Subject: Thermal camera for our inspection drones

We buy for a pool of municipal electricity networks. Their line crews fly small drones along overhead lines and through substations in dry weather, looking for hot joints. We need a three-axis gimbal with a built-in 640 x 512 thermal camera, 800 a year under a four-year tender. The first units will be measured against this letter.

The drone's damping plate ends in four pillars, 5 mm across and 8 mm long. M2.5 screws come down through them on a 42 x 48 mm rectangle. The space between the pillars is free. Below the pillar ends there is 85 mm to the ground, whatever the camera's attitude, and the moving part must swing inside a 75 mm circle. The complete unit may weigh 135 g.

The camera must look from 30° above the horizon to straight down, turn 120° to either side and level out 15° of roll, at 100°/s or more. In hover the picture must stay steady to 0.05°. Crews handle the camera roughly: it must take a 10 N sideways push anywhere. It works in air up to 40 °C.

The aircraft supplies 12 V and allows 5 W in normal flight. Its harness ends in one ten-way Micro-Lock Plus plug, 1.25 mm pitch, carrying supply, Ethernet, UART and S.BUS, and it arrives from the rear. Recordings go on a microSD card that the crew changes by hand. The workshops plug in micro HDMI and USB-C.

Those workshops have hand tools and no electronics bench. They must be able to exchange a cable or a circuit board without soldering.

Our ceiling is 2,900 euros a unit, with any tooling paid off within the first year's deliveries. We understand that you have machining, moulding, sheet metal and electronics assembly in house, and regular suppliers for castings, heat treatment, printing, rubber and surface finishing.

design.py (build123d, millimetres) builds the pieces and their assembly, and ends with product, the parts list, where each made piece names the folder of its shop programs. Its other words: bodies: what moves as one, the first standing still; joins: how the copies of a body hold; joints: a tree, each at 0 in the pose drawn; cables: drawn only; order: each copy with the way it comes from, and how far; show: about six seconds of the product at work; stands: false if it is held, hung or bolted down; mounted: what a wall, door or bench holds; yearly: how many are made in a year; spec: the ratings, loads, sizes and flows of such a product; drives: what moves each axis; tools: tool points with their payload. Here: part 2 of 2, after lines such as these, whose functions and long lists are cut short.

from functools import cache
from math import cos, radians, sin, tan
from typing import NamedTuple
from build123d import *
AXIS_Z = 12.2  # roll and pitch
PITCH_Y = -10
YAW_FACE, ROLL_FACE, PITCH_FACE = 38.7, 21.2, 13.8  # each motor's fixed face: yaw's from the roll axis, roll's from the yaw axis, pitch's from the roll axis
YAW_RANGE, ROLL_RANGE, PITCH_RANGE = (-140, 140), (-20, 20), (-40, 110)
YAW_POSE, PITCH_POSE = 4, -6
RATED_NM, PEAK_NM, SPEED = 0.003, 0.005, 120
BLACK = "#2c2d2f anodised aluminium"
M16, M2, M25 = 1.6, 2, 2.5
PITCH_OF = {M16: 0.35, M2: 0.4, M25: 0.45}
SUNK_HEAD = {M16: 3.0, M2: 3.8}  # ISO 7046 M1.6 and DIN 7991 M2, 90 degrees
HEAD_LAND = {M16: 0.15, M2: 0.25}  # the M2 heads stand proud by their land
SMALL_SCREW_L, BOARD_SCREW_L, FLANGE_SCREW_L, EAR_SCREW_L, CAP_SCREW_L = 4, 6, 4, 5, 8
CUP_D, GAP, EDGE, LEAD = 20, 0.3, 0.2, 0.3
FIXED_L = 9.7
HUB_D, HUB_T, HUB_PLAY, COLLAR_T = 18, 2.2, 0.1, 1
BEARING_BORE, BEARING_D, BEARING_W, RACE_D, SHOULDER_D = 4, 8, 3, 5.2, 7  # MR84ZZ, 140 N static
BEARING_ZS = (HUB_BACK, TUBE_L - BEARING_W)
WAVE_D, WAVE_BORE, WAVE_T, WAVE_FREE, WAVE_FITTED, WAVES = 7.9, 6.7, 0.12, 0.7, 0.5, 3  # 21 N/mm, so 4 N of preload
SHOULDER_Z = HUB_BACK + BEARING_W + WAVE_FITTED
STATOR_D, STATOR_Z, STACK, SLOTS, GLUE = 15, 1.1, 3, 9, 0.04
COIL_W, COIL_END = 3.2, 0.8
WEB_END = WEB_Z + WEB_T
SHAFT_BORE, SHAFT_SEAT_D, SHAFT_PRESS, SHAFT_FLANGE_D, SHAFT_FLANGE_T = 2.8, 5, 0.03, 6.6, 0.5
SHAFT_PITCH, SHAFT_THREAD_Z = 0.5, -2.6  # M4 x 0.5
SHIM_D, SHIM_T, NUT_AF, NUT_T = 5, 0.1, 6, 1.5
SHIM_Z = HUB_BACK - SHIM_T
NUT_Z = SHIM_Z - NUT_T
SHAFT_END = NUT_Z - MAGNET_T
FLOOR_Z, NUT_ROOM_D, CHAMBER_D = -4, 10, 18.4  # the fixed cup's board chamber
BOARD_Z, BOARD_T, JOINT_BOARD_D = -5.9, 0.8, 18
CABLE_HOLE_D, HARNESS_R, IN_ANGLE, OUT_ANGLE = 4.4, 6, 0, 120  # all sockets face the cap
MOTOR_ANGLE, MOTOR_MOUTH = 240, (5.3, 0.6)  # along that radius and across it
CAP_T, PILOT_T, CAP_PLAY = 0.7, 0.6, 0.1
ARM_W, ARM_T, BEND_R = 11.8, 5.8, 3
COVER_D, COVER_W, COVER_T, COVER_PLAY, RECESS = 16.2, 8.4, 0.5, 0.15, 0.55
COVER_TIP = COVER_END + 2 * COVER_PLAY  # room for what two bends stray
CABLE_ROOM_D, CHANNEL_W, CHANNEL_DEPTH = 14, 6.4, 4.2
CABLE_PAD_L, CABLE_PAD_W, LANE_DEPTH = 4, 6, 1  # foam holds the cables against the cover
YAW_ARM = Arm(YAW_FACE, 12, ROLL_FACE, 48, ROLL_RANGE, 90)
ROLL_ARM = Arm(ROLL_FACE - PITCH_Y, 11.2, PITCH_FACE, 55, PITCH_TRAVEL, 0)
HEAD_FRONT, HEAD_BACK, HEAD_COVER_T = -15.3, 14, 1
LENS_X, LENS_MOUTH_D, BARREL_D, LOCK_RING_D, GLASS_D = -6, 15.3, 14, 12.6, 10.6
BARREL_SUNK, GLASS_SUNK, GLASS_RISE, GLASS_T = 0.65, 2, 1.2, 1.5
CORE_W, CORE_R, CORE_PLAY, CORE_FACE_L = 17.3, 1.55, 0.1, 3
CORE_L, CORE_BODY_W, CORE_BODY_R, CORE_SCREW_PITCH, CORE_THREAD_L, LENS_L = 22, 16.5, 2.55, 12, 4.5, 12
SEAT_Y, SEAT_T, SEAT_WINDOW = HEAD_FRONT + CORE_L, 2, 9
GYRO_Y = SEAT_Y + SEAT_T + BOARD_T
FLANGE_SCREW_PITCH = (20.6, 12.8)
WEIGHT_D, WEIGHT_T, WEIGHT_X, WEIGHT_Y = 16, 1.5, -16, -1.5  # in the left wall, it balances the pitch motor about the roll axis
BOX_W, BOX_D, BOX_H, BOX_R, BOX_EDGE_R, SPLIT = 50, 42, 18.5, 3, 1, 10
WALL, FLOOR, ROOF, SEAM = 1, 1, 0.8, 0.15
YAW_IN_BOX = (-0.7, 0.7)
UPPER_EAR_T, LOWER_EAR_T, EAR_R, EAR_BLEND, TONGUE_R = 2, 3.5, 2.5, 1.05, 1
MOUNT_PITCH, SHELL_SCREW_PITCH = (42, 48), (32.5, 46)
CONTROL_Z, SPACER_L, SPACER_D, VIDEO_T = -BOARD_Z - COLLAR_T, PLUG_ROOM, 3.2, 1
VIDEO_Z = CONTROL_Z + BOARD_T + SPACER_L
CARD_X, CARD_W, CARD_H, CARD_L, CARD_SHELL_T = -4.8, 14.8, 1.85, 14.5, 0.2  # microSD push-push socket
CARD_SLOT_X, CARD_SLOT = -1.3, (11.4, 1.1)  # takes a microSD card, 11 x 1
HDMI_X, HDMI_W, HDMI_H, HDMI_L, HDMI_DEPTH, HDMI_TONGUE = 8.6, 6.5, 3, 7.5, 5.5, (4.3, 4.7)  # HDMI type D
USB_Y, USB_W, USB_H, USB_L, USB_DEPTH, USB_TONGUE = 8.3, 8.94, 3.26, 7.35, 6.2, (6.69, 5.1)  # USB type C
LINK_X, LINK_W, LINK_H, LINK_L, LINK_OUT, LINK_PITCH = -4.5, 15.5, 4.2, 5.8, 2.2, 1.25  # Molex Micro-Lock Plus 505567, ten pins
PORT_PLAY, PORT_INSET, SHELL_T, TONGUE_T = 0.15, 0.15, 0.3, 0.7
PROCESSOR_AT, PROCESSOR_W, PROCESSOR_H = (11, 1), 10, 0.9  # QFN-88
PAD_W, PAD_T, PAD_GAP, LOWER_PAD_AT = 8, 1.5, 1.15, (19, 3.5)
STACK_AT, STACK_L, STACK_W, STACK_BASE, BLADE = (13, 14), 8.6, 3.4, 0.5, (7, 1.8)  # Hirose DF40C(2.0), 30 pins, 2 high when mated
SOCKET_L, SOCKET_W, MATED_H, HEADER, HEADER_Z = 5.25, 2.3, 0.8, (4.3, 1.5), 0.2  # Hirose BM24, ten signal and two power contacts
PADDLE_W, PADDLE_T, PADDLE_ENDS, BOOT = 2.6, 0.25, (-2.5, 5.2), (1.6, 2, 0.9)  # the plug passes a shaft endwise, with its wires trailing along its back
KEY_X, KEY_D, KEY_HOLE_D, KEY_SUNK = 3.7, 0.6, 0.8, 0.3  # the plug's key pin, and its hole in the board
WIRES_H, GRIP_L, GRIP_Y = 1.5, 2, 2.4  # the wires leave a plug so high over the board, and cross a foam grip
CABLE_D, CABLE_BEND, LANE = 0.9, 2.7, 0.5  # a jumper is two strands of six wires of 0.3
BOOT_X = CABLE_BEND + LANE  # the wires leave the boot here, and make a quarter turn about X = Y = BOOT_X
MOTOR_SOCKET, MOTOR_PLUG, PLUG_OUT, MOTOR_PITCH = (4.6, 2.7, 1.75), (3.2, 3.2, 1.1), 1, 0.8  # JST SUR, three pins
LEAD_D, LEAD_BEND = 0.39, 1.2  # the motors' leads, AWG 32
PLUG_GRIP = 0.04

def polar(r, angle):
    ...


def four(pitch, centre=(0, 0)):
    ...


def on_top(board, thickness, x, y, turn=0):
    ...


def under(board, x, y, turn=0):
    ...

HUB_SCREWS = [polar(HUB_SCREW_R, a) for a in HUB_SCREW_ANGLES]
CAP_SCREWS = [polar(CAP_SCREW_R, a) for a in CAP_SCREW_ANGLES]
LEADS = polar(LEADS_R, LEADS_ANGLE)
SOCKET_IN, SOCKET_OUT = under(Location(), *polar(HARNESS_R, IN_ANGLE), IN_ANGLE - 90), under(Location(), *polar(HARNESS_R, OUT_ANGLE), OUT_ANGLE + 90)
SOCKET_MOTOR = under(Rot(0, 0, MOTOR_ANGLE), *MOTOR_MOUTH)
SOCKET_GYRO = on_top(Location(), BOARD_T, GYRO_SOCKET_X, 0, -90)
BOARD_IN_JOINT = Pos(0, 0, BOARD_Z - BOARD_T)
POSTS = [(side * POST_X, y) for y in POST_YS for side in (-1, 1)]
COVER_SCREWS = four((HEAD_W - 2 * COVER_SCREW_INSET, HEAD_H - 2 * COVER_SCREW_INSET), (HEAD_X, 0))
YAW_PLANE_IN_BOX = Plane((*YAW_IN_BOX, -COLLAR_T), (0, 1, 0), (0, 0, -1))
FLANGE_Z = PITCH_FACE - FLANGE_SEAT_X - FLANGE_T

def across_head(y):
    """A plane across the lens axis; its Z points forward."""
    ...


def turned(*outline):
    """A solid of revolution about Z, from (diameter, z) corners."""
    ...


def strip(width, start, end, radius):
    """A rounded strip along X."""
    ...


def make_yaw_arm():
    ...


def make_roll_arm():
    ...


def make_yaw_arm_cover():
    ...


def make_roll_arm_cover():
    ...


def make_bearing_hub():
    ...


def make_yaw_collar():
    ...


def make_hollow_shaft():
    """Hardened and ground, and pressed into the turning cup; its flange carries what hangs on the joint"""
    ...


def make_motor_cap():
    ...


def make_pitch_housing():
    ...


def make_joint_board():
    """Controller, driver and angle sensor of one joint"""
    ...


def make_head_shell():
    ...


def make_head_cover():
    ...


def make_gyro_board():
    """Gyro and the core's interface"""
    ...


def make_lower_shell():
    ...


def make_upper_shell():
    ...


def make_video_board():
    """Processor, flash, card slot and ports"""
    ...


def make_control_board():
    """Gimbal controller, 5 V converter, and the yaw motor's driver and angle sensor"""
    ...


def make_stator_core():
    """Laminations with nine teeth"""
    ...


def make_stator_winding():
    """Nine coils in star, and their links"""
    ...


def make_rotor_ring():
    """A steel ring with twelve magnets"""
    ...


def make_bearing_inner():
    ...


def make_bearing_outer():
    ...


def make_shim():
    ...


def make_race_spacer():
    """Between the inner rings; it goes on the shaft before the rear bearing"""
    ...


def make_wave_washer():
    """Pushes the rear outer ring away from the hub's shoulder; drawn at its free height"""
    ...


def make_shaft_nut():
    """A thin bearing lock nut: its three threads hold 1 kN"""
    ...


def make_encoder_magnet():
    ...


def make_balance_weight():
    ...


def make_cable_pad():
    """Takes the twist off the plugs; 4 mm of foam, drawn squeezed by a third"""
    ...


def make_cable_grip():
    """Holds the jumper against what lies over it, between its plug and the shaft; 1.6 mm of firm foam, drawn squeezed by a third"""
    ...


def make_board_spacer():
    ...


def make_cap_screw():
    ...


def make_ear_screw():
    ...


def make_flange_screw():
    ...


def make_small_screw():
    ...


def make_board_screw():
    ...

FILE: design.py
def make_thermal_core():
    """Detector and electronics in their square housing; the face is at z = 0 and looks along +Z."""
    with BuildPart() as core:
        with BuildSketch():
            RectangleRounded(CORE_W, CORE_W, CORE_R)
        extrude(amount=-CORE_FACE_L)
        chamfer(core.edges().group_by(Axis.Z)[0], LEAD)
        with BuildSketch():
            RectangleRounded(CORE_BODY_W, CORE_BODY_W, CORE_BODY_R)
        extrude(amount=-CORE_L)
        chamfer(core.edges().group_by(Axis.Z)[0], LEAD)
        add(turned((0, 0), (LENS_MOUTH_D, 0), (BARREL_D, -BARREL_SUNK), (BARREL_D, -LENS_L), (0, -LENS_L)), mode=Mode.SUBTRACT)
        with BuildSketch(Plane.XY.offset(-CORE_L)):
            with GridLocations(CORE_SCREW_PITCH, CORE_SCREW_PITCH, 2, 2):
                Circle(M16 / 2)
        extrude(amount=CORE_THREAD_L, mode=Mode.SUBTRACT)
        add(Location((0, 0, -CORE_L), (180, 0, 0)) * make_stack_header())
    return core.part


def make_lens_barrel():
    """Barrel and lock ring of the 8.7 mm F1.0 lens."""
    face, groove = -BARREL_SUNK, -BARREL_SUNK - 0.5
    return turned((BARREL_D, -LENS_L), (BARREL_D, face - EDGE), (BARREL_D - 2 * EDGE, face), (LOCK_RING_D + 2 * EDGE, face), (LOCK_RING_D + 2 * EDGE, groove),
                  (LOCK_RING_D, groove), (LOCK_RING_D, face - EDGE), (LOCK_RING_D - 0.8, face - EDGE), (GLASS_D, -GLASS_SUNK), (GLASS_D, -LENS_L))


def make_lens_glass():
    """The front element, a coated meniscus."""
    rim = GLASS_D / 2
    with BuildPart() as glass:
        with BuildSketch(Plane.XZ):
            with BuildLine():
                TangentArc((0, GLASS_RISE - GLASS_SUNK), (rim, -GLASS_SUNK), tangent=(1, 0))
                Line((rim, -GLASS_SUNK), (rim, -GLASS_SUNK - GLASS_T))
                TangentArc((0, GLASS_RISE - GLASS_SUNK - GLASS_T), (rim, -GLASS_SUNK - GLASS_T), tangent=(1, 0))
                Line((0, GLASS_RISE - GLASS_SUNK - GLASS_T), (0, GLASS_RISE - GLASS_SUNK))
            make_face()
        revolve(axis=Axis.Z)
    return glass.part


# Sockets stand on z = 0, with the mouth at y = 0, facing -Y.
def card_block(inset):
    with BuildPart() as block:
        Box(CARD_W - 2 * inset, CARD_L, CARD_H - inset, align=(Align.CENTER, Align.MIN, Align.MIN))
    return block.part


def make_card_socket():
    with BuildPart() as shell:
        add(card_block(0))
        fillet(shell.edges().filter_by(Axis.Y).group_by(Axis.Z)[-1], LEAD)
        add(card_block(CARD_SHELL_T), mode=Mode.SUBTRACT)
    return shell.part


def make_card_insert():
    with BuildPart() as insert:
        add(card_block(CARD_SHELL_T))
        with BuildSketch(Plane.XZ):
            with Locations((CARD_SLOT_X, CARD_H - CARD_SHELL_T)):
                Rectangle(*CARD_SLOT, align=(Align.CENTER, Align.MAX))
        extrude(amount=1 - CARD_L, mode=Mode.SUBTRACT)
    return insert.part


def hdmi_mouth(inset):
    with BuildSketch(Plane.XZ) as mouth:
        with Locations((0, HDMI_H / 2)):
            Rectangle(HDMI_W - 2 * inset, HDMI_H - 2 * inset)
        chamfer(mouth.vertices().group_by(Axis.Y)[0], 1.1 - inset / 2)
        fillet(mouth.vertices(), 0.5 - inset)
    return mouth.sketch


def usb_mouth(inset):
    with BuildSketch(Plane.XZ) as mouth:
        with Locations((0, USB_H / 2)):
            RectangleRounded(USB_W - 2 * inset, USB_H - 2 * inset, 1.4 - inset)
    return mouth.sketch


def port_shell(mouth, length):
    with BuildPart() as shell:
        extrude(mouth(0), length, dir=(0, 1, 0))
        extrude(mouth(SHELL_T), length, dir=(0, 1, 0), mode=Mode.SUBTRACT)
    return shell.part


def port_insert(mouth, length, depth, tongue_w, tongue_l):
    """The plastic in a port's shell: its back, and the tongue that carries the contacts."""
    with BuildPart() as insert:
        extrude(Pos(0, depth) * mouth(SHELL_T), length - depth, dir=(0, 1, 0))
        with Locations((0, depth, insert.part.bounding_box().center().Z)):
            Box(tongue_w, tongue_l, TONGUE_T, align=(Align.CENTER, Align.MAX, Align.CENTER))
    return insert.part


def make_hdmi_socket():
    return port_shell(hdmi_mouth, HDMI_L)


def make_hdmi_insert():
    return port_insert(hdmi_mouth, HDMI_L, HDMI_DEPTH, *HDMI_TONGUE)


def make_usb_socket():
    return port_shell(usb_mouth, USB_L)


def make_usb_insert():
    return port_insert(usb_mouth, USB_L, USB_DEPTH, *USB_TONGUE)


def make_link_socket():
    """Supply, Ethernet, UART and S.BUS."""
    with BuildPart() as socket:
        Box(LINK_W, LINK_L, LINK_H, align=(Align.CENTER, Align.MIN, Align.MIN))
        with BuildSketch(Plane.XZ):
            with Locations((0, LINK_H / 2)):
                Rectangle(LINK_W - 2, LINK_H - 1)
        extrude(amount=-4, mode=Mode.SUBTRACT)
        with Locations((0, 1, LINK_H / 2)), GridLocations(LINK_PITCH, 0, 10, 1):
            Box(0.3, 4, 0.6, align=(Align.CENTER, Align.MIN, Align.CENTER))
    return socket.part


def keyed_plug(grip=0):
    """The motor plug's section; its rib lets it go in one way only."""
    (width, _, height), middle = MOTOR_PLUG, MOTOR_SOCKET[2] / 2
    with BuildSketch(Plane.XZ) as section:
        with Locations((0, middle)):
            Rectangle(width, height + grip)
        with Locations((width / 2, middle + height / 2)):
            Rectangle(0.6, 0.5, align=(Align.CENTER, Align.MAX))
    return section.sketch


def make_motor_socket():
    with BuildPart() as socket:
        Box(*MOTOR_SOCKET, align=(Align.CENTER, Align.MIN, Align.MIN))
        extrude(keyed_plug(), MOTOR_PLUG[1] - PLUG_OUT, dir=(0, 1, 0), mode=Mode.SUBTRACT)
    return socket.part


def make_motor_plug():
    with BuildPart() as plug:
        extrude(Pos(0, -PLUG_OUT) * keyed_plug(PLUG_GRIP), MOTOR_PLUG[1], dir=(0, 1, 0))
    return plug.part


# These sockets stand on z = 0 and are plugged from above.
def make_harness_socket():
    with BuildPart() as socket:
        Box(SOCKET_L, SOCKET_W, MATED_H, align=(Align.CENTER, Align.CENTER, Align.MIN))
        with Locations((0, 0, HEADER_Z)):
            Box(*HEADER, MATED_H, align=(Align.CENTER, Align.CENTER, Align.MIN), mode=Mode.SUBTRACT)
    return socket.part


def make_harness_plug():
    """A header under a narrow paddle, with a key pin; on its back the wires are potted lengthwise in a boot of resin"""
    with BuildPart() as plug:
        extrude(Plane.XY.offset(MATED_H) * strip(PADDLE_W, *PADDLE_ENDS, PADDLE_W / 3), PADDLE_T)
        with Locations((0, 0, HEADER_Z)):
            Box(HEADER[0], HEADER[1] + PLUG_GRIP, MATED_H - HEADER_Z, align=(Align.CENTER, Align.CENTER, Align.MIN))
        with Locations((KEY_X, 0, -KEY_SUNK)):
            Cylinder(KEY_D / 2, MATED_H + KEY_SUNK, align=(Align.CENTER, Align.CENTER, Align.MIN))
        with Locations((BOOT_X, 0, MATED_H + PADDLE_T)):
            Box(*BOOT, align=(Align.MIN, Align.CENTER, Align.MIN))
        fillet(plug.edges().group_by(Axis.Z)[-1], LEAD)
    return plug.part


def make_stack_socket():
    with BuildPart() as socket:
        Box(STACK_L, STACK_W, SPACER_L - STACK_BASE, align=(Align.CENTER, Align.CENTER, Align.MIN))
        with Locations((0, 0, STACK_BASE)):
            Box(*BLADE, SPACER_L, align=(Align.CENTER, Align.CENTER, Align.MIN), mode=Mode.SUBTRACT)
    return socket.part


def make_stack_header():
    with BuildPart() as header:
        Box(STACK_L - 1, STACK_W - 1, STACK_BASE, align=(Align.CENTER, Align.CENTER, Align.MIN))
        Box(*BLADE, SPACER_L - STACK_BASE, align=(Align.CENTER, Align.CENTER, Align.MIN))
    return header.part


def make_processor():
    with BuildPart() as chip:
        Box(PROCESSOR_W, PROCESSOR_W, PROCESSOR_H, align=(Align.CENTER, Align.CENTER, Align.MIN))
    return chip.part


def make_thermal_pad():
    """Drawn unsqueezed"""
    with BuildPart() as pad:
        Box(PAD_W, PAD_W, PAD_T, align=(Align.CENTER, Align.CENTER, Align.MIN))
    return pad.part


# ================================================================ where everything stands
BOX_AT = Pos(-YAW_IN_BOX[0], -YAW_IN_BOX[1], AXIS_Z + YAW_FACE + COLLAR_T)
YAW_ARM_AT = Pos(0, 0, AXIS_Z) * Rot(0, 0, YAW_POSE)
ROLL_ARM_AT = YAW_ARM_AT * Plane((0, PITCH_Y, 0), (0, 0, 1), (0, 1, 0)).location
HEAD_AT = YAW_ARM_AT * Pos(0, PITCH_Y, 0) * Rot(PITCH_POSE, 0, 0)
YAW, ROLL, PITCH = FIXED = BOX_AT * YAW_PLANE_IN_BOX.location, YAW_ARM_AT * YAW_ARM.stator_plane.location, ROLL_ARM_AT * ROLL_ARM.stator_plane.location
TURNING = YAW * Rot(0, 0, -YAW_POSE), ROLL, PITCH * Rot(0, 0, -PITCH_POSE)
FLIP = Rot(180, 0, 0)
CORE_AT = HEAD_AT * across_head(HEAD_FRONT).location * Pos(LENS_X, 0)
GYRO_AT = HEAD_AT * across_head(SEAT_Y + SEAT_T).location * Pos(LENS_X, 0) * FLIP
CONTROL_AT, VIDEO_AT = BOX_AT * Pos(0, 0, CONTROL_Z), BOX_AT * Pos(0, 0, VIDEO_Z)
CABLE_PADS = [at * arm.slant_plane.location * Pos(0, arm.slant_l / 2, -CHANNEL_DEPTH) for at, arm in ((YAW_ARM_AT, YAW_ARM), (ROLL_ARM_AT, ROLL_ARM))]
DRIVE_BOARDS = [at * BOARD_IN_JOINT for at in FIXED]  # the first is where the control board lies
USB_AT, HDMI_AT = on_top(VIDEO_AT, VIDEO_T, PORT_INSET - BOX_W / 2, USB_Y, -90), under(VIDEO_AT, HDMI_X, PORT_INSET - BOX_D / 2)
CARD_AT = on_top(VIDEO_AT, VIDEO_T, CARD_X, PORT_INSET - BOX_D / 2)
MOTOR_SOCKETS = [board * SOCKET_MOTOR for board in DRIVE_BOARDS]
# the upper and the lower end of the yaw, the roll and the pitch jumper
HARNESS_SOCKETS = [DRIVE_BOARDS[0] * SOCKET_OUT, *[board * socket for board in DRIVE_BOARDS[1:] for socket in (SOCKET_IN, SOCKET_OUT)], GYRO_AT * SOCKET_GYRO]
GRIPPED = (1, 3, 5, 6)  # the other two plugs lie behind the arms' pads
CABLE_GRIPS = [HARNESS_SOCKETS[n - 1] * Pos(0, GRIP_Y) for n in GRIPPED]

if __name__ == "__main__":
    hub, cap, shaft, joint_board = make_bearing_hub(), make_motor_cap(), make_hollow_shaft(), make_joint_board()
    stator, winding, rotor, inner, outer = make_stator_core(), make_stator_winding(), make_rotor_ring(), make_bearing_inner(), make_bearing_outer()
    shim, nut, magnet, wave_washer, spacer, pad = make_shim(), make_shaft_nut(), make_encoder_magnet(), make_wave_washer(), make_board_spacer(), make_thermal_pad()
    cap_screw, ear_screw, flange_screw, small_screw, board_screw = make_cap_screw(), make_ear_screw(), make_flange_screw(), make_small_screw(), make_board_screw()
    socket, plug, motor_socket, motor_plug, stack_socket = make_harness_socket(), make_harness_plug(), make_motor_socket(), make_motor_plug(), make_stack_socket()
    race_spacer, cable_pad, cable_grip = make_race_spacer(), make_cable_pad(), make_cable_grip()
    assembly = Compound(children=[
        BOX_AT * make_lower_shell(),  # Lower shell-1
        BOX_AT * make_upper_shell(),  # Upper shell-1
        *[BOX_AT * Pos(x, y, SPLIT + UPPER_EAR_T) * ear_screw for x, y in four(SHELL_SCREW_PITCH)],  # Ear screw
        CONTROL_AT * make_control_board(),  # Control board-1
        VIDEO_AT * make_video_board(),  # Video board-1
        *[on_top(CONTROL_AT, BOARD_T, *post) * spacer for post in POSTS],  # Board spacer
        *[on_top(VIDEO_AT, VIDEO_T, *post) * board_screw for post in POSTS],  # Board screw
        CARD_AT * make_card_socket(),  # Card socket-1
        CARD_AT * make_card_insert(),  # Card insert-1
        USB_AT * make_usb_socket(),  # USB socket-1
        USB_AT * make_usb_insert(),  # USB insert-1
        HDMI_AT * make_hdmi_socket(),  # HDMI socket-1
        HDMI_AT * make_hdmi_insert(),  # HDMI insert-1
        under(VIDEO_AT, LINK_X, BOX_D / 2 + LINK_OUT, 180) * make_link_socket(),  # Link socket-1
        on_top(VIDEO_AT, VIDEO_T, *PROCESSOR_AT) * make_processor(),  # Processor-1
        on_top(VIDEO_AT, VIDEO_T + PROCESSOR_H, *PROCESSOR_AT) * pad,  # Thermal pad-1
        under(CONTROL_AT, *LOWER_PAD_AT) * pad,  # Thermal pad-2
        on_top(CONTROL_AT, BOARD_T, *STACK_AT) * stack_socket,  # Stack socket-1
        under(VIDEO_AT, *STACK_AT) * make_stack_header(),  # Stack header-1
        YAW * make_yaw_collar(),  # Yaw collar-1
        YAW_ARM_AT * make_yaw_arm(),  # Yaw arm-1
        YAW_ARM_AT * make_yaw_arm_cover(),  # Yaw arm cover-1
        ROLL_ARM_AT * make_roll_arm(),  # Roll arm-1
        ROLL_ARM_AT * make_roll_arm_cover(),  # Roll arm cover-1
        *[at * cable_pad for at in CABLE_PADS],  # Cable pad
        TURNING[2] * make_pitch_housing(),  # Pitch housing-1
        *[at * hub for at in (ROLL, PITCH)],  # Bearing hub
        *[at * Pos(x, y, FLOOR_Z + HEAD_LAND[M16]) * FLIP * small_screw for at in FIXED for x, y in HUB_SCREWS],  # Small screw
        *[at * stator for at in FIXED],  # Stator core
        *[at * winding for at in FIXED],  # Stator winding
        *[at * Pos(0, 0, z) * outer for at in FIXED for z in BEARING_ZS],  # Bearing outer ring
        *[at * Pos(0, 0, z) * inner for at in TURNING for z in BEARING_ZS],  # Bearing inner ring
        *[at * rotor for at in TURNING],  # Rotor ring
        *[at * shaft for at in TURNING],  # Hollow shaft
        *[at * Pos(0, 0, SHOULDER_Z - (WAVE_FITTED + WAVE_FREE) / 2) * wave_washer for at in FIXED],  # Wave washer
        *[at * race_spacer for at in TURNING],  # Race spacer
        *[at * Pos(0, 0, SHIM_Z) * shim for at in TURNING],  # Shim
        *[at * Pos(0, 0, NUT_Z) * nut for at in TURNING],  # Shaft nut
        *[at * Pos(0, 0, SHAFT_END) * magnet for at in TURNING],  # Encoder magnet
        *[at * joint_board for at in DRIVE_BOARDS[1:]],  # Joint board
        *[at * cap for at in (ROLL, PITCH)],  # Motor cap
        *[at * Pos(x, y, -FIXED_L - CAP_T) * FLIP * cap_screw for at in (ROLL, PITCH) for x, y in CAP_SCREWS],  # Cap screw
        *[at * socket for at in HARNESS_SOCKETS],  # Harness socket
        *[at * plug for at in HARNESS_SOCKETS],  # Harness plug
        *[at * cable_grip for at in CABLE_GRIPS],  # Cable grip
        *[at * motor_socket for at in MOTOR_SOCKETS],  # Motor socket
        *[at * motor_plug for at in MOTOR_SOCKETS],  # Motor plug
        HEAD_AT * make_head_shell(),  # Head shell-1
        HEAD_AT * Pos(WEIGHT_X, WEIGHT_Y, 0) * Rot(0, 90, 0) * make_balance_weight(),  # Balance weight-1
        HEAD_AT * make_head_cover(),  # Head cover-1
        *[TURNING[2] * Pos(x, y, FLANGE_Z) * FLIP * flange_screw for x, y in four(FLANGE_SCREW_PITCH)],  # Flange screw
        *[HEAD_AT * Pos(x, HEAD_BACK + HEAD_COVER_T, z) * Rot(-90, 0, 45) * small_screw for x, z in COVER_SCREWS],  # Small screw
        CORE_AT * make_thermal_core(),  # Thermal core-1
        CORE_AT * make_lens_barrel(),  # Lens barrel-1
        CORE_AT * make_lens_glass(),  # Lens glass-1
        GYRO_AT * make_gyro_board(),  # Gyro board-1
        under(GYRO_AT, 0, 0) * stack_socket,  # Stack socket-2
        *[on_top(GYRO_AT, BOARD_T, x, y) * board_screw for x, y in four((CORE_SCREW_PITCH, CORE_SCREW_PITCH))],  # Board screw
    ])


# ================================================================ product
def point(at, x, y, z):
    return [round(v, 3) for v in (at * Pos(x, y, z)).position]


def way(at, x, y, z):
    return [round(v, 5) for v in ((at * Pos(x, y, z)).position - at.position).normalized()]


def copies(name, *numbers):
    return [f"{name}-{n}" for n in numbers]


def made(name, material="aluminium 6061-T6", finish=BLACK, threads=()):
    return {name: {"folder": name.lower().replace(" ", "_"), "material": material, "finish": finish, **({"threads": list(threads)} if threads else {})}}


def thread(male, d, start, end, pitch=None):
    return {"male": male, "d": d, "pitch": pitch or PITCH_OF[d], "from": list(start), "to": list(end)}


def sunk(name, d, length, finish):
    threaded = thread(True, d, (0, 0, (d - SUNK_HEAD[d]) / 2), (0, 0, HEAD_LAND[d] - length))
    return {"bought": f"countersunk screw {name} M{d:g}x{length}", "material": "stainless steel 304", "finish": finish, "threads": [threaded]}


def unit(name, finish, material, grams, **more):
    return {"bought": name, "finish": finish, "material": material, "grams": grams, **more}


HUBS, CUPS = ("Yaw collar-1", "Bearing hub-1", "Bearing hub-2"), ("Yaw arm-1", "Roll arm-1", "Pitch housing-1")
AXES, LINKS = ("yaw", "roll", "pitch"), ("box", "yaw arm", "roll arm", "head")
BOARDS = ("Control board-1", "Joint board-1", "Joint board-2", "Gyro board-1")  # one on each link


def fixed_half(k):
    return [HUBS[k], *[f"{name}-{k + 1}" for name in ("Stator core", "Stator winding", "Wave washer", "Motor socket", "Motor plug", "Cable grip")],
            *copies("Bearing outer ring", 2 * k + 1, 2 * k + 2), *copies("Small screw", *range(3 * k + 1, 3 * k + 4))]


def turning_half(k):
    return [CUPS[k], *copies("Bearing inner ring", 2 * k + 1, 2 * k + 2), *[f"{name}-{k + 1}" for name in ("Rotor ring", "Hollow shaft", "Race spacer", "Shim", "Shaft nut", "Encoder magnet")]]


def capped(k):
    return [BOARDS[k], f"Motor cap-{k}", *copies("Harness socket", 2 * k, 2 * k + 1), *copies("Harness plug", 2 * k, 2 * k + 1), *copies("Cap screw", *range(3 * k - 2, 3 * k + 1))]


def joint_joins(k):
    shaft = f"Hollow shaft-{k + 1}"
    return [[f"Stator core-{k + 1}", HUBS[k], "glue"], [f"Rotor ring-{k + 1}", CUPS[k], "glue"], [shaft, CUPS[k], "press"], [f"Encoder magnet-{k + 1}", shaft, "glue"],
            [f"Bearing outer ring-{2 * k + 2}", HUBS[k], "glue"], [f"Shaft nut-{k + 1}", shaft, "glue"],  # thread locker
            [f"Motor socket-{k + 1}", BOARDS[k], "solder"]]


def put(names, at=Location(), side=(0, 0, 1), travel=20):
    return {"put": [names] if isinstance(names, str) else names, "from": way(at, *side), "travel": travel}


FRONT, BEHIND = (0, 0, 1), (0, 0, -1)


def bearing(n):
    return [f"Bearing outer ring-{n}", f"Bearing inner ring-{n}"]


def stator_group(k):
    at = FIXED[k]
    return {"group": f"{AXES[k]} stator", "steps": [{"put": [HUBS[k]]}, put(bearing(2 * k + 2), at, FRONT, 8), put([f"Stator core-{k + 1}", f"Stator winding-{k + 1}"], at, FRONT, 10)]}


def rotor_group(k):
    at = FIXED[k]
    return {"group": f"{AXES[k]} rotor", "steps": [
        {"put": [CUPS[k]]}, put(f"Hollow shaft-{k + 1}", at, FRONT, 20), put(f"Rotor ring-{k + 1}", at, BEHIND, 12),
        *([put(f"Cable pad-{k + 1}", CABLE_PADS[k], FRONT, 6)] if k < len(CABLE_PADS) else [])]}


def joint_steps(k, carried):
    """The shaft passes the front bearing first, and then pilots all that goes on it from behind."""
    at = FIXED[k]
    return [stator_group(k), put(f"@{AXES[k]} stator", at, FRONT, 12), put(copies("Small screw", *range(3 * k + 1, 3 * k + 4)), at, BEHIND, 12), put(carried, at, FRONT, 16),
            *[put(f"{name}-{k + 1}", at, BEHIND, 16) for name in ("Race spacer", "Wave washer")], put(bearing(2 * k + 1), at, BEHIND, 14),
            *[put(f"{name}-{k + 1}", at, BEHIND, 12) for name in ("Shim", "Shaft nut", "Encoder magnet")]]


def plug_steps(k, *plugs):
    """On a board that lies in its place: the motor's plug slides home, and the jumpers' plugs are pressed down."""
    at = MOTOR_SOCKETS[k]
    out, up = [v * MOTOR_SOCKET[1] for v in way(at, 0, -1, 0)], [v * 10 for v in way(at, *FRONT)]
    return [{"put": [f"Motor plug-{k + 1}"], "path": [out, up]}, put(copies("Harness plug", *plugs), at, FRONT, 10)]


def board_parts(k, *sockets):
    return [put(names, FIXED[k], BEHIND, 5) for names in ([*copies("Harness socket", *sockets), f"Motor socket-{k + 1}"], f"Cable grip-{k + 1}")]


def cap_steps(k):
    at, ends = FIXED[k], (2 * k, 2 * k + 1)
    return [{"group": f"{AXES[k]} board", "steps": [{"put": [BOARDS[k]]}, *board_parts(k, *ends)]}, put(f"@{AXES[k]} board", at, BEHIND, 10), *plug_steps(k, *ends),
            put(f"Motor cap-{k}", at, BEHIND, 8), put(copies("Cap screw", *range(3 * k - 2, 3 * k + 1)), at, BEHIND, 12)]


def cover_step(name, arm, at):
    """Its tip is hooked into the recess, and the disc is swung home."""
    out = [v * 1.5 for v in way(at, 0, -1, -0.3)]
    return {"put": [name], "turn": {"at": point(at, 0, arm.back - ARM_T + COVER_T, COVER_TIP), "axis": way(at, 1, 0, 0), "angle": 3},
            "path": [out, [v * 30 for v in way(at, -1, 0, 0)]]}


def on(link, at, spot, heading):
    return [link, point(at, *spot), way(at, *heading)]


def into_shaft(k, lane):
    """From the upper plug over its grip, and through the board's hole into the shaft."""
    spots = (((BOOT_X, lane, WIRES_H), (-1, 0, 0)), ((lane, BOOT_X, WIRES_H), (0, 1, 0)), ((lane, HARNESS_R, WIRES_H + BOOT_X - HARNESS_R), BEHIND))
    return [on(LINKS[k], HARNESS_SOCKETS[2 * k], *spot) for spot in spots]


def into_plug(k, lane):
    """Onto the lower plug's back, and into its boot."""
    spots = (((-lane, BOOT_X, WIRES_H), (0, -1, 0)), ((BOOT_X, -lane, WIRES_H), (1, 0, 0)))
    return [on(LINKS[k + 1], HARNESS_SOCKETS[2 * k + 1], *spot) for spot in spots]


def down_the_arm(link, arm, at, lane):
    """Out of the turning cup's shaft, along the channel and over its pad, and through the undercut to the joint board."""
    (y0, z0), (y1, z1) = arm.corners(LANE_DEPTH)
    y2 = arm.stator_face - BOARD_Z + BOARD_T + WIRES_H
    z2 = z1 - (y2 - y1) * tan(radians(arm.slant))
    (dy, dz), bend = polar(1, -arm.slant), CABLE_BEND / 2
    spots = (((0, z0 + CABLE_BEND), (0, -1)), ((CABLE_BEND, z0), (1, 0)), ((y0 - bend, z0), (1, 0)), ((y0 + bend * dy, z0 + bend * dz), (dy, dz)),
             ((y2 - bend * dy, z2 - bend * dz), (dy, dz)), ((y2, z2 - bend), (0, -1)))
    return [on(link, at, (lane, *spot), (0, *heading)) for spot, heading in spots]


def through_the_head(lane):
    """Out of the pitch shaft and back along the core's side to the gyro board."""
    x, y = PITCH_FACE - WEB_END - SHAFT_FLANGE_T - CABLE_D / 2 - SEAM, GYRO_Y + WIRES_H
    spots = (((x + CABLE_BEND, 0), (-1, 0)), ((x, CABLE_BEND), (0, 1)), ((x, y - CABLE_BEND), (0, 1)))
    return [on("head", HEAD_AT, (*spot, -lane), (*heading, 0)) for spot, heading in spots]


def jumper_strand(k, lane, finish):
    link = LINKS[k + 1]
    middle = down_the_arm(link, *((YAW_ARM, YAW_ARM_AT), (ROLL_ARM, ROLL_ARM_AT))[k], lane) if link != "head" else through_the_head(lane)
    return {"d": CABLE_D, "finish": finish, "through": [*into_shaft(k, lane), *middle, *into_plug(k, lane)]}


def motor_lead(k, pin):
    """From the winding, through the slots of hub, floor and board, to its plug."""
    socket = BOARD_IN_JOINT * SOCKET_MOTOR
    end = (socket * Pos(-pin * MOTOR_PITCH, -PLUG_OUT, MOTOR_SOCKET[2] / 2)).position
    x, y, _ = Vector(LEADS) + polar(pin * LEAD_D, MOTOR_ANGLE)
    level = (end - (x, y, end.Z)).normalized()
    spots = (((x, y, STATOR_Z - COIL_END), BEHIND), ((x, y, end.Z + LEAD_BEND), BEHIND), (level * LEAD_BEND + (x, y, end.Z), level), (end, level))
    return {"d": LEAD_D, "finish": "black plastic", "through": [on(LINKS[k], FIXED[k], *spot) for spot in spots]}


MOTOR, CORE = "frameless brushless gimbal motor 1503, 9N12P, 5 V 0.5 A", "thermal camera core 640 x 512 with 8.7 mm F1.0 lens, 5 V 0.7 W"

BEARING, HDMI, USB, CARD = "shielded ball bearing MR84ZZ 4 x 8 x 3", "micro HDMI type D socket", "USB type C socket, 16 pins", "microSD push-push socket"

product = {
    "name": "Three-axis thermal camera gimbal",
    "yearly": 800,
    "pieces": {
        **made("Lower shell"), **made("Upper shell"), **made("Yaw collar"), **made("Bearing hub"), **made("Yaw arm"), **made("Roll arm"),
        **made("Motor cap"), **made("Pitch housing"), **made("Head shell"), **made("Head cover"),
        **made("Yaw arm cover", "aluminium 5052-H32"), **made("Roll arm cover", "aluminium 5052-H32"),
        **made("Hollow shaft", "stainless steel 420", "stainless steel", [thread(True, BEARING_BORE, (0, 0, SHAFT_END), (0, 0, SHAFT_THREAD_Z), SHAFT_PITCH)]),
        **made("Video board", "FR4", "black"), **made("Control board", "FR4", "green"), **made("Joint board", "FR4", "green"), **made("Gyro board", "FR4", "green"),
        "Stator core": unit(f"stator of {MOTOR}", "steel", "electrical steel M270-35A", 1.3),
        "Stator winding": unit(f"stator of {MOTOR}", "copper", "copper", 0.7),
        "Rotor ring": unit(f"rotor ring of {MOTOR}", "nickel", "steel", 1.9),
        "Bearing outer ring": unit(BEARING, "steel", "bearing steel 100Cr6", 0.4),
        "Bearing inner ring": unit(BEARING, "steel", "bearing steel 100Cr6", 0.2),
        "Shim": unit("precision shim 4 x 5 x 0.1", "steel", "stainless steel 304", 0.005),
        "Race spacer": unit("precision spacer 4 x 5 x 3.3", "steel", "stainless steel 304", 0.18),
        "Wave washer": unit("bearing preload wave washer 7.9 x 6.7 x 0.12, 0.7 high", "steel", "spring steel", 0.013, flexible=True),
        "Shaft nut": unit("fine-thread nut M4x0.5, 6 across flats, 1.5 thick", "steel", "stainless steel 304", 0.21, threads=[thread(False, BEARING_BORE, (0, 0, 0), (0, 0, NUT_T), SHAFT_PITCH)]),
        "Encoder magnet": unit("encoder ring magnet 7 x 4 x 1, NdFeB N42, diametrically magnetised", "nickel", "NdFeB", 0.19),
        "Balance weight": unit("tungsten disc 16 x 1.5", "steel", "tungsten", 5.8),
        "Cable pad": unit("self-adhesive foam pad 6 x 4 x 4", "black foam", "foam", 0.015),
        "Cable grip": unit("self-adhesive foam pad 4 x 2 x 1.6", "black foam", "foam", 0.005),
        "Board spacer": unit("round spacer 3.2 x 1.8 x 2", "brass", "brass C360", 0.1),
        "Cap screw": sunk("DIN 7991", M2, CAP_SCREW_L, "nickel"),
        "Ear screw": sunk("DIN 7991", M2, EAR_SCREW_L, "nickel"),
        "Flange screw": sunk("DIN 7991", M2, FLANGE_SCREW_L, "nickel"),
        "Small screw": sunk("ISO 7046", M16, SMALL_SCREW_L, "blackened steel"),
        "Board screw": {"bought": "ISO7045 M1.6x6"},
        "Thermal core": unit(CORE, "#303234 anodised aluminium", "aluminium", 9, threads=[thread(False, M16, (x, y, -CORE_L), (x, y, CORE_THREAD_L - CORE_L)) for x, y in four((CORE_SCREW_PITCH, CORE_SCREW_PITCH))]),
        "Lens barrel": unit(CORE, "#141415 anodised aluminium", "aluminium", 2.2),
        "Lens glass": unit(CORE, "#4fa8bf paint", "germanium", 0.7),
        "Card socket": unit(CARD, "nickel", "stainless steel", 0.4),
        "Card insert": unit(CARD, "black plastic", "PA6", 0.2),
        "HDMI socket": unit(HDMI, "nickel", "brass", 0.3),
        "HDMI insert": unit(HDMI, "black plastic", "PA6", 0.05),
        "USB socket": unit(USB, "nickel", "stainless steel", 0.37),
        "USB insert": unit(USB, "black plastic", "PA6", 0.07),
        "Link socket": unit("socket Molex Micro-Lock Plus 505567-1081, 1.5 A a pin", "#3a3a3a plastic", "PA6", 0.4),
        "Harness socket": unit("socket Hirose BM24-10DS/2-0.35V, power contacts 5 A", "black plastic", "PA6", 0.015),
        "Harness plug": unit("keyed plug of a finished micro-coax jumper, with Hirose BM24-10DP/2-0.35V", "#b5762a plastic", "epoxy", 0.025),
        "Motor socket": unit("socket JST SM03B-SURS, 0.5 A a pin", "#e6dfc8 plastic", "PA6", 0.03),
        "Motor plug": unit("keyed plug JST 03SUR-32S, 0.5 A a pin", "#f2f2ee plastic", "PA6", 0.015),
        "Stack socket": unit("board-to-board socket Hirose DF40C(2.0)-30DS-0.4V, 0.3 A a pin", "black plastic", "PA6", 0.06),
        "Stack header": unit("board-to-board header Hirose DF40C-30DP-0.4V, 0.3 A a pin", "black plastic", "PA6", 0.04),
        "Processor": unit("H.265 video processor with DDR and Ethernet PHY, QFN-88, 1.5 W", "black plastic", "epoxy", 0.25),
        "Thermal pad": unit("self-adhesive thermal pad 8 x 8 x 1.5, 5 W/mK", "#7f9fc4 rubber", "silicone", 0.28),
    },
    "bodies": {
        "box": ["Lower shell-1", *fixed_half(0)],
        "yaw arm": [*turning_half(0), "Yaw arm cover-1", "Cable pad-1", *fixed_half(1), *capped(1)],
        "roll arm": [*turning_half(1), "Roll arm cover-1", "Cable pad-2", *fixed_half(2), *capped(2)],
        "head": [*turning_half(2), "Head shell-1", "Head cover-1", "Thermal core-1", "Lens barrel-1", "Lens glass-1", "Gyro board-1", "Stack socket-2", "Harness socket-6",
                 "Harness plug-6", "Cable grip-4", "Balance weight-1", *copies("Flange screw", 1, 2, 3, 4), *copies("Small screw", 10, 11, 12, 13), *copies("Board screw", 5, 6, 7, 8)],
    },
    "joins": [
        *[join for k in range(3) for join in joint_joins(k)],
        ["Yaw arm cover-1", "Yaw arm-1", "glue"], ["Roll arm cover-1", "Roll arm-1", "glue"],  # transfer tape, which peels off
        ["Cable pad-1", "Yaw arm-1", "glue"], ["Cable pad-2", "Roll arm-1", "glue"], ["Balance weight-1", "Head shell-1", "glue"],
        *[[f"Cable grip-{n}", board, "glue"] for n, board in enumerate(BOARDS, 1)],
        *[[f"{name}-1", "Video board-1", "solder"] for name in ("Card socket", "HDMI socket", "USB socket", "Link socket", "Processor", "Stack header")],
        ["HDMI insert-1", "HDMI socket-1", "crimp"], ["USB insert-1", "USB socket-1", "crimp"],
        ["Thermal pad-1", "Upper shell-1", "glue"], ["Thermal pad-2", "Lower shell-1", "glue"],
        ["Stack socket-1", "Control board-1", "solder"], ["Stack socket-2", "Gyro board-1", "solder"],
        *[[f"Harness socket-{n}", BOARDS[n // 2], "solder"] for n in range(1, 7)],
        # friction locks, undone by hand
        *[[f"{kind} plug-{n + 1}", f"{kind} socket-{n + 1}", "press"] for kind, sockets in (("Harness", HARNESS_SOCKETS), ("Motor", MOTOR_SOCKETS)) for n in range(len(sockets))],
        # every screw goes in with medium thread locker, which is not listed
    ],
    "joints": [{"name": AXES[k], "type": "hinge", "on": LINKS[k], "moves": LINKS[k + 1], "at": point(FIXED[k], 0, 0, 0), "axis": way(FIXED[k], *BEHIND), "range": [v - pose for v in travel]}
               for k, (travel, pose) in enumerate(((YAW_RANGE, YAW_POSE), (ROLL_RANGE, 0), (PITCH_RANGE, PITCH_POSE)))],
    # direct drives: 11.4 mN m an ampere and 10.5 ohms give 5.2 mN m from 5 V
    "drives": [{"joint": axis, "by": [f"Stator core-{n}", f"Rotor ring-{n}"], "rated": RATED_NM, "peak": PEAK_NM, "speed": SPEED, "brake": False} for n, axis in enumerate(AXES, 1)],
    "tools": [{"on": "Lens glass-1", "at": point(CORE_AT, 0, 0, GLASS_RISE - GLASS_SUNK), "payload_kg": 0}],  # the built-in camera is its only load
    # Supply: 12 to 26.2 V from the aircraft, 5 W in motion and 1.1 A at most, on a 1.5 A pin of the link socket; a 1.25 A fuse stands right behind it.
    #   Six pins of the stack take it down to the diode, surge clamp and 3 A converter on the control board.
    # 5 V, 2.25 A at most: three motors (0.48 A peak each), the video board (0.55 A), the HDMI port (limited to 55 mA), the core (0.14 A) and the regulators.
    #   A second 1.25 A fuse feeds the jumpers, whose first carries 1.15 A at most.
    # 3.3 V, 20 to 50 mA from a regulator on the control board, on each joint board and on the gyro board: controllers, angle sensors and gyro.
    # 3.3, 1.8 and 0.9 V from the video board's converters: processor, its memory, flash and card.
    # Each motor is plugged into the board behind it, which carries its driver, angle sensor and controller; for yaw that is the control board.
    #   The controller sets the sensor's side-shaft trim over SPI (BCT 154 for a field ratio of 2.5), and takes what is left from a table measured at the end of the line.
    # Three jumpers run from board to board, each through one shaft, wrapped in PTFE and held by foam on both sides of it. Each has two strands:
    #   six micro-coax of AWG 42 (the core's USB pair, 45 ohms each; the gyro's I2C; the joints' serial bus), and six wires of AWG 36 (5 V and ground, 1.8 A).
    #   Their conductors are copper alloy. Twisted by 140 degrees over 25 mm, a jumper takes 0.3 mN m, a tenth of the rated torque.
    # There are no brakes, fans or stop button: each controller shuts its driver off on a stall, low voltage or a silent bus, and the driver trips by itself on a short or heat.
    #   A driver runs only while its controller holds DRIVE high: with the controller blank or in reset, the enable pin's own pull-down keeps it off.
    "cables": [
        *[jumper_strand(k, *strand) for k in range(3) for strand in ((-LANE, "grey plastic"), (LANE, "red plastic"))],
        *[motor_lead(k, pin) for k in range(3) for pin in (-1, 0, 1)],
    ],
    # All wiring comes finished and tested. A stator's plug drops through the slots as its hub and its board go in. A jumper's plug goes boot first through its shaft:
    # the pitch jumper's before the head is screwed to its flange, the others' from the open end of the cup, before the head and the boards go in.
    "order": [
        {"put": ["Lower shell-1"]},
        rotor_group(0), *joint_steps(0, "@yaw rotor"),
        rotor_group(1), *joint_steps(1, "@roll rotor"),
        {"group": "head", "steps": [
            {"put": ["Head shell-1"]}, put("Balance weight-1", HEAD_AT, (1, 0, 0), 25), put(["Thermal core-1", "Lens barrel-1", "Lens glass-1"], CORE_AT, FRONT, 28),
            {"group": "gyro board", "steps": [{"put": ["Gyro board-1"]}, put("Stack socket-2", GYRO_AT, BEHIND, 5), *[put(name, GYRO_AT, FRONT, 5) for name in ("Harness socket-6", "Cable grip-4")]]},
            put("@gyro board", GYRO_AT, FRONT, 12), put(copies("Board screw", 5, 6, 7, 8), GYRO_AT, FRONT, 14), put("Harness plug-6", GYRO_AT, FRONT, 8),
            rotor_group(2), put("@pitch rotor", PITCH, BEHIND, 8), put(copies("Flange screw", 1, 2, 3, 4), PITCH, BEHIND, 14),
            put("Head cover-1", GYRO_AT, FRONT, 6), put(copies("Small screw", 10, 11, 12, 13), GYRO_AT, FRONT, 8)]},
        *joint_steps(2, "@head"),
        *cap_steps(2), cover_step("Roll arm cover-1", ROLL_ARM, ROLL_ARM_AT), *cap_steps(1), cover_step("Yaw arm cover-1", YAW_ARM, YAW_ARM_AT),
        put("Thermal pad-2"),
        {"group": "control board", "steps": [{"put": ["Control board-1"]}, put("Stack socket-1"), *board_parts(0, 1)]},
        put("@control board"), *plug_steps(0, 1), put(copies("Board spacer", 1, 2, 3, 4)),
        {"group": "video board", "steps": [{"put": ["Video board-1"]}, put(["Processor-1", "Card socket-1", "Card insert-1", "USB socket-1", "USB insert-1"]),
                                           put(["HDMI socket-1", "HDMI insert-1", "Link socket-1", "Stack header-1"], side=BEHIND)]},
        put("@video board"), put(copies("Board screw", 1, 2, 3, 4)), put("Thermal pad-1"), put("Upper shell-1"), put(copies("Ear screw", 1, 2, 3, 4)),
    ],
    "show": [{"move": {"yaw": -75, "pitch": 30}, "seconds": 1.1}, {"move": {"yaw": 75, "pitch": 45}, "seconds": 1.7}, {"move": {"yaw": 0, "pitch": 96}, "seconds": 1.1},
             {"move": {"pitch": -15, "roll": 20}, "seconds": 1}, {"move": {"roll": -20}, "seconds": 0.7}, {"move": {"roll": 0, "pitch": 0}, "seconds": 0.6}],
    "stands": False,
    "mounted": ["Lower shell-1"],
    "spec": {"grams": 110, "size": [None, None, 68.9], "volts": 12, "watts": 5},
}
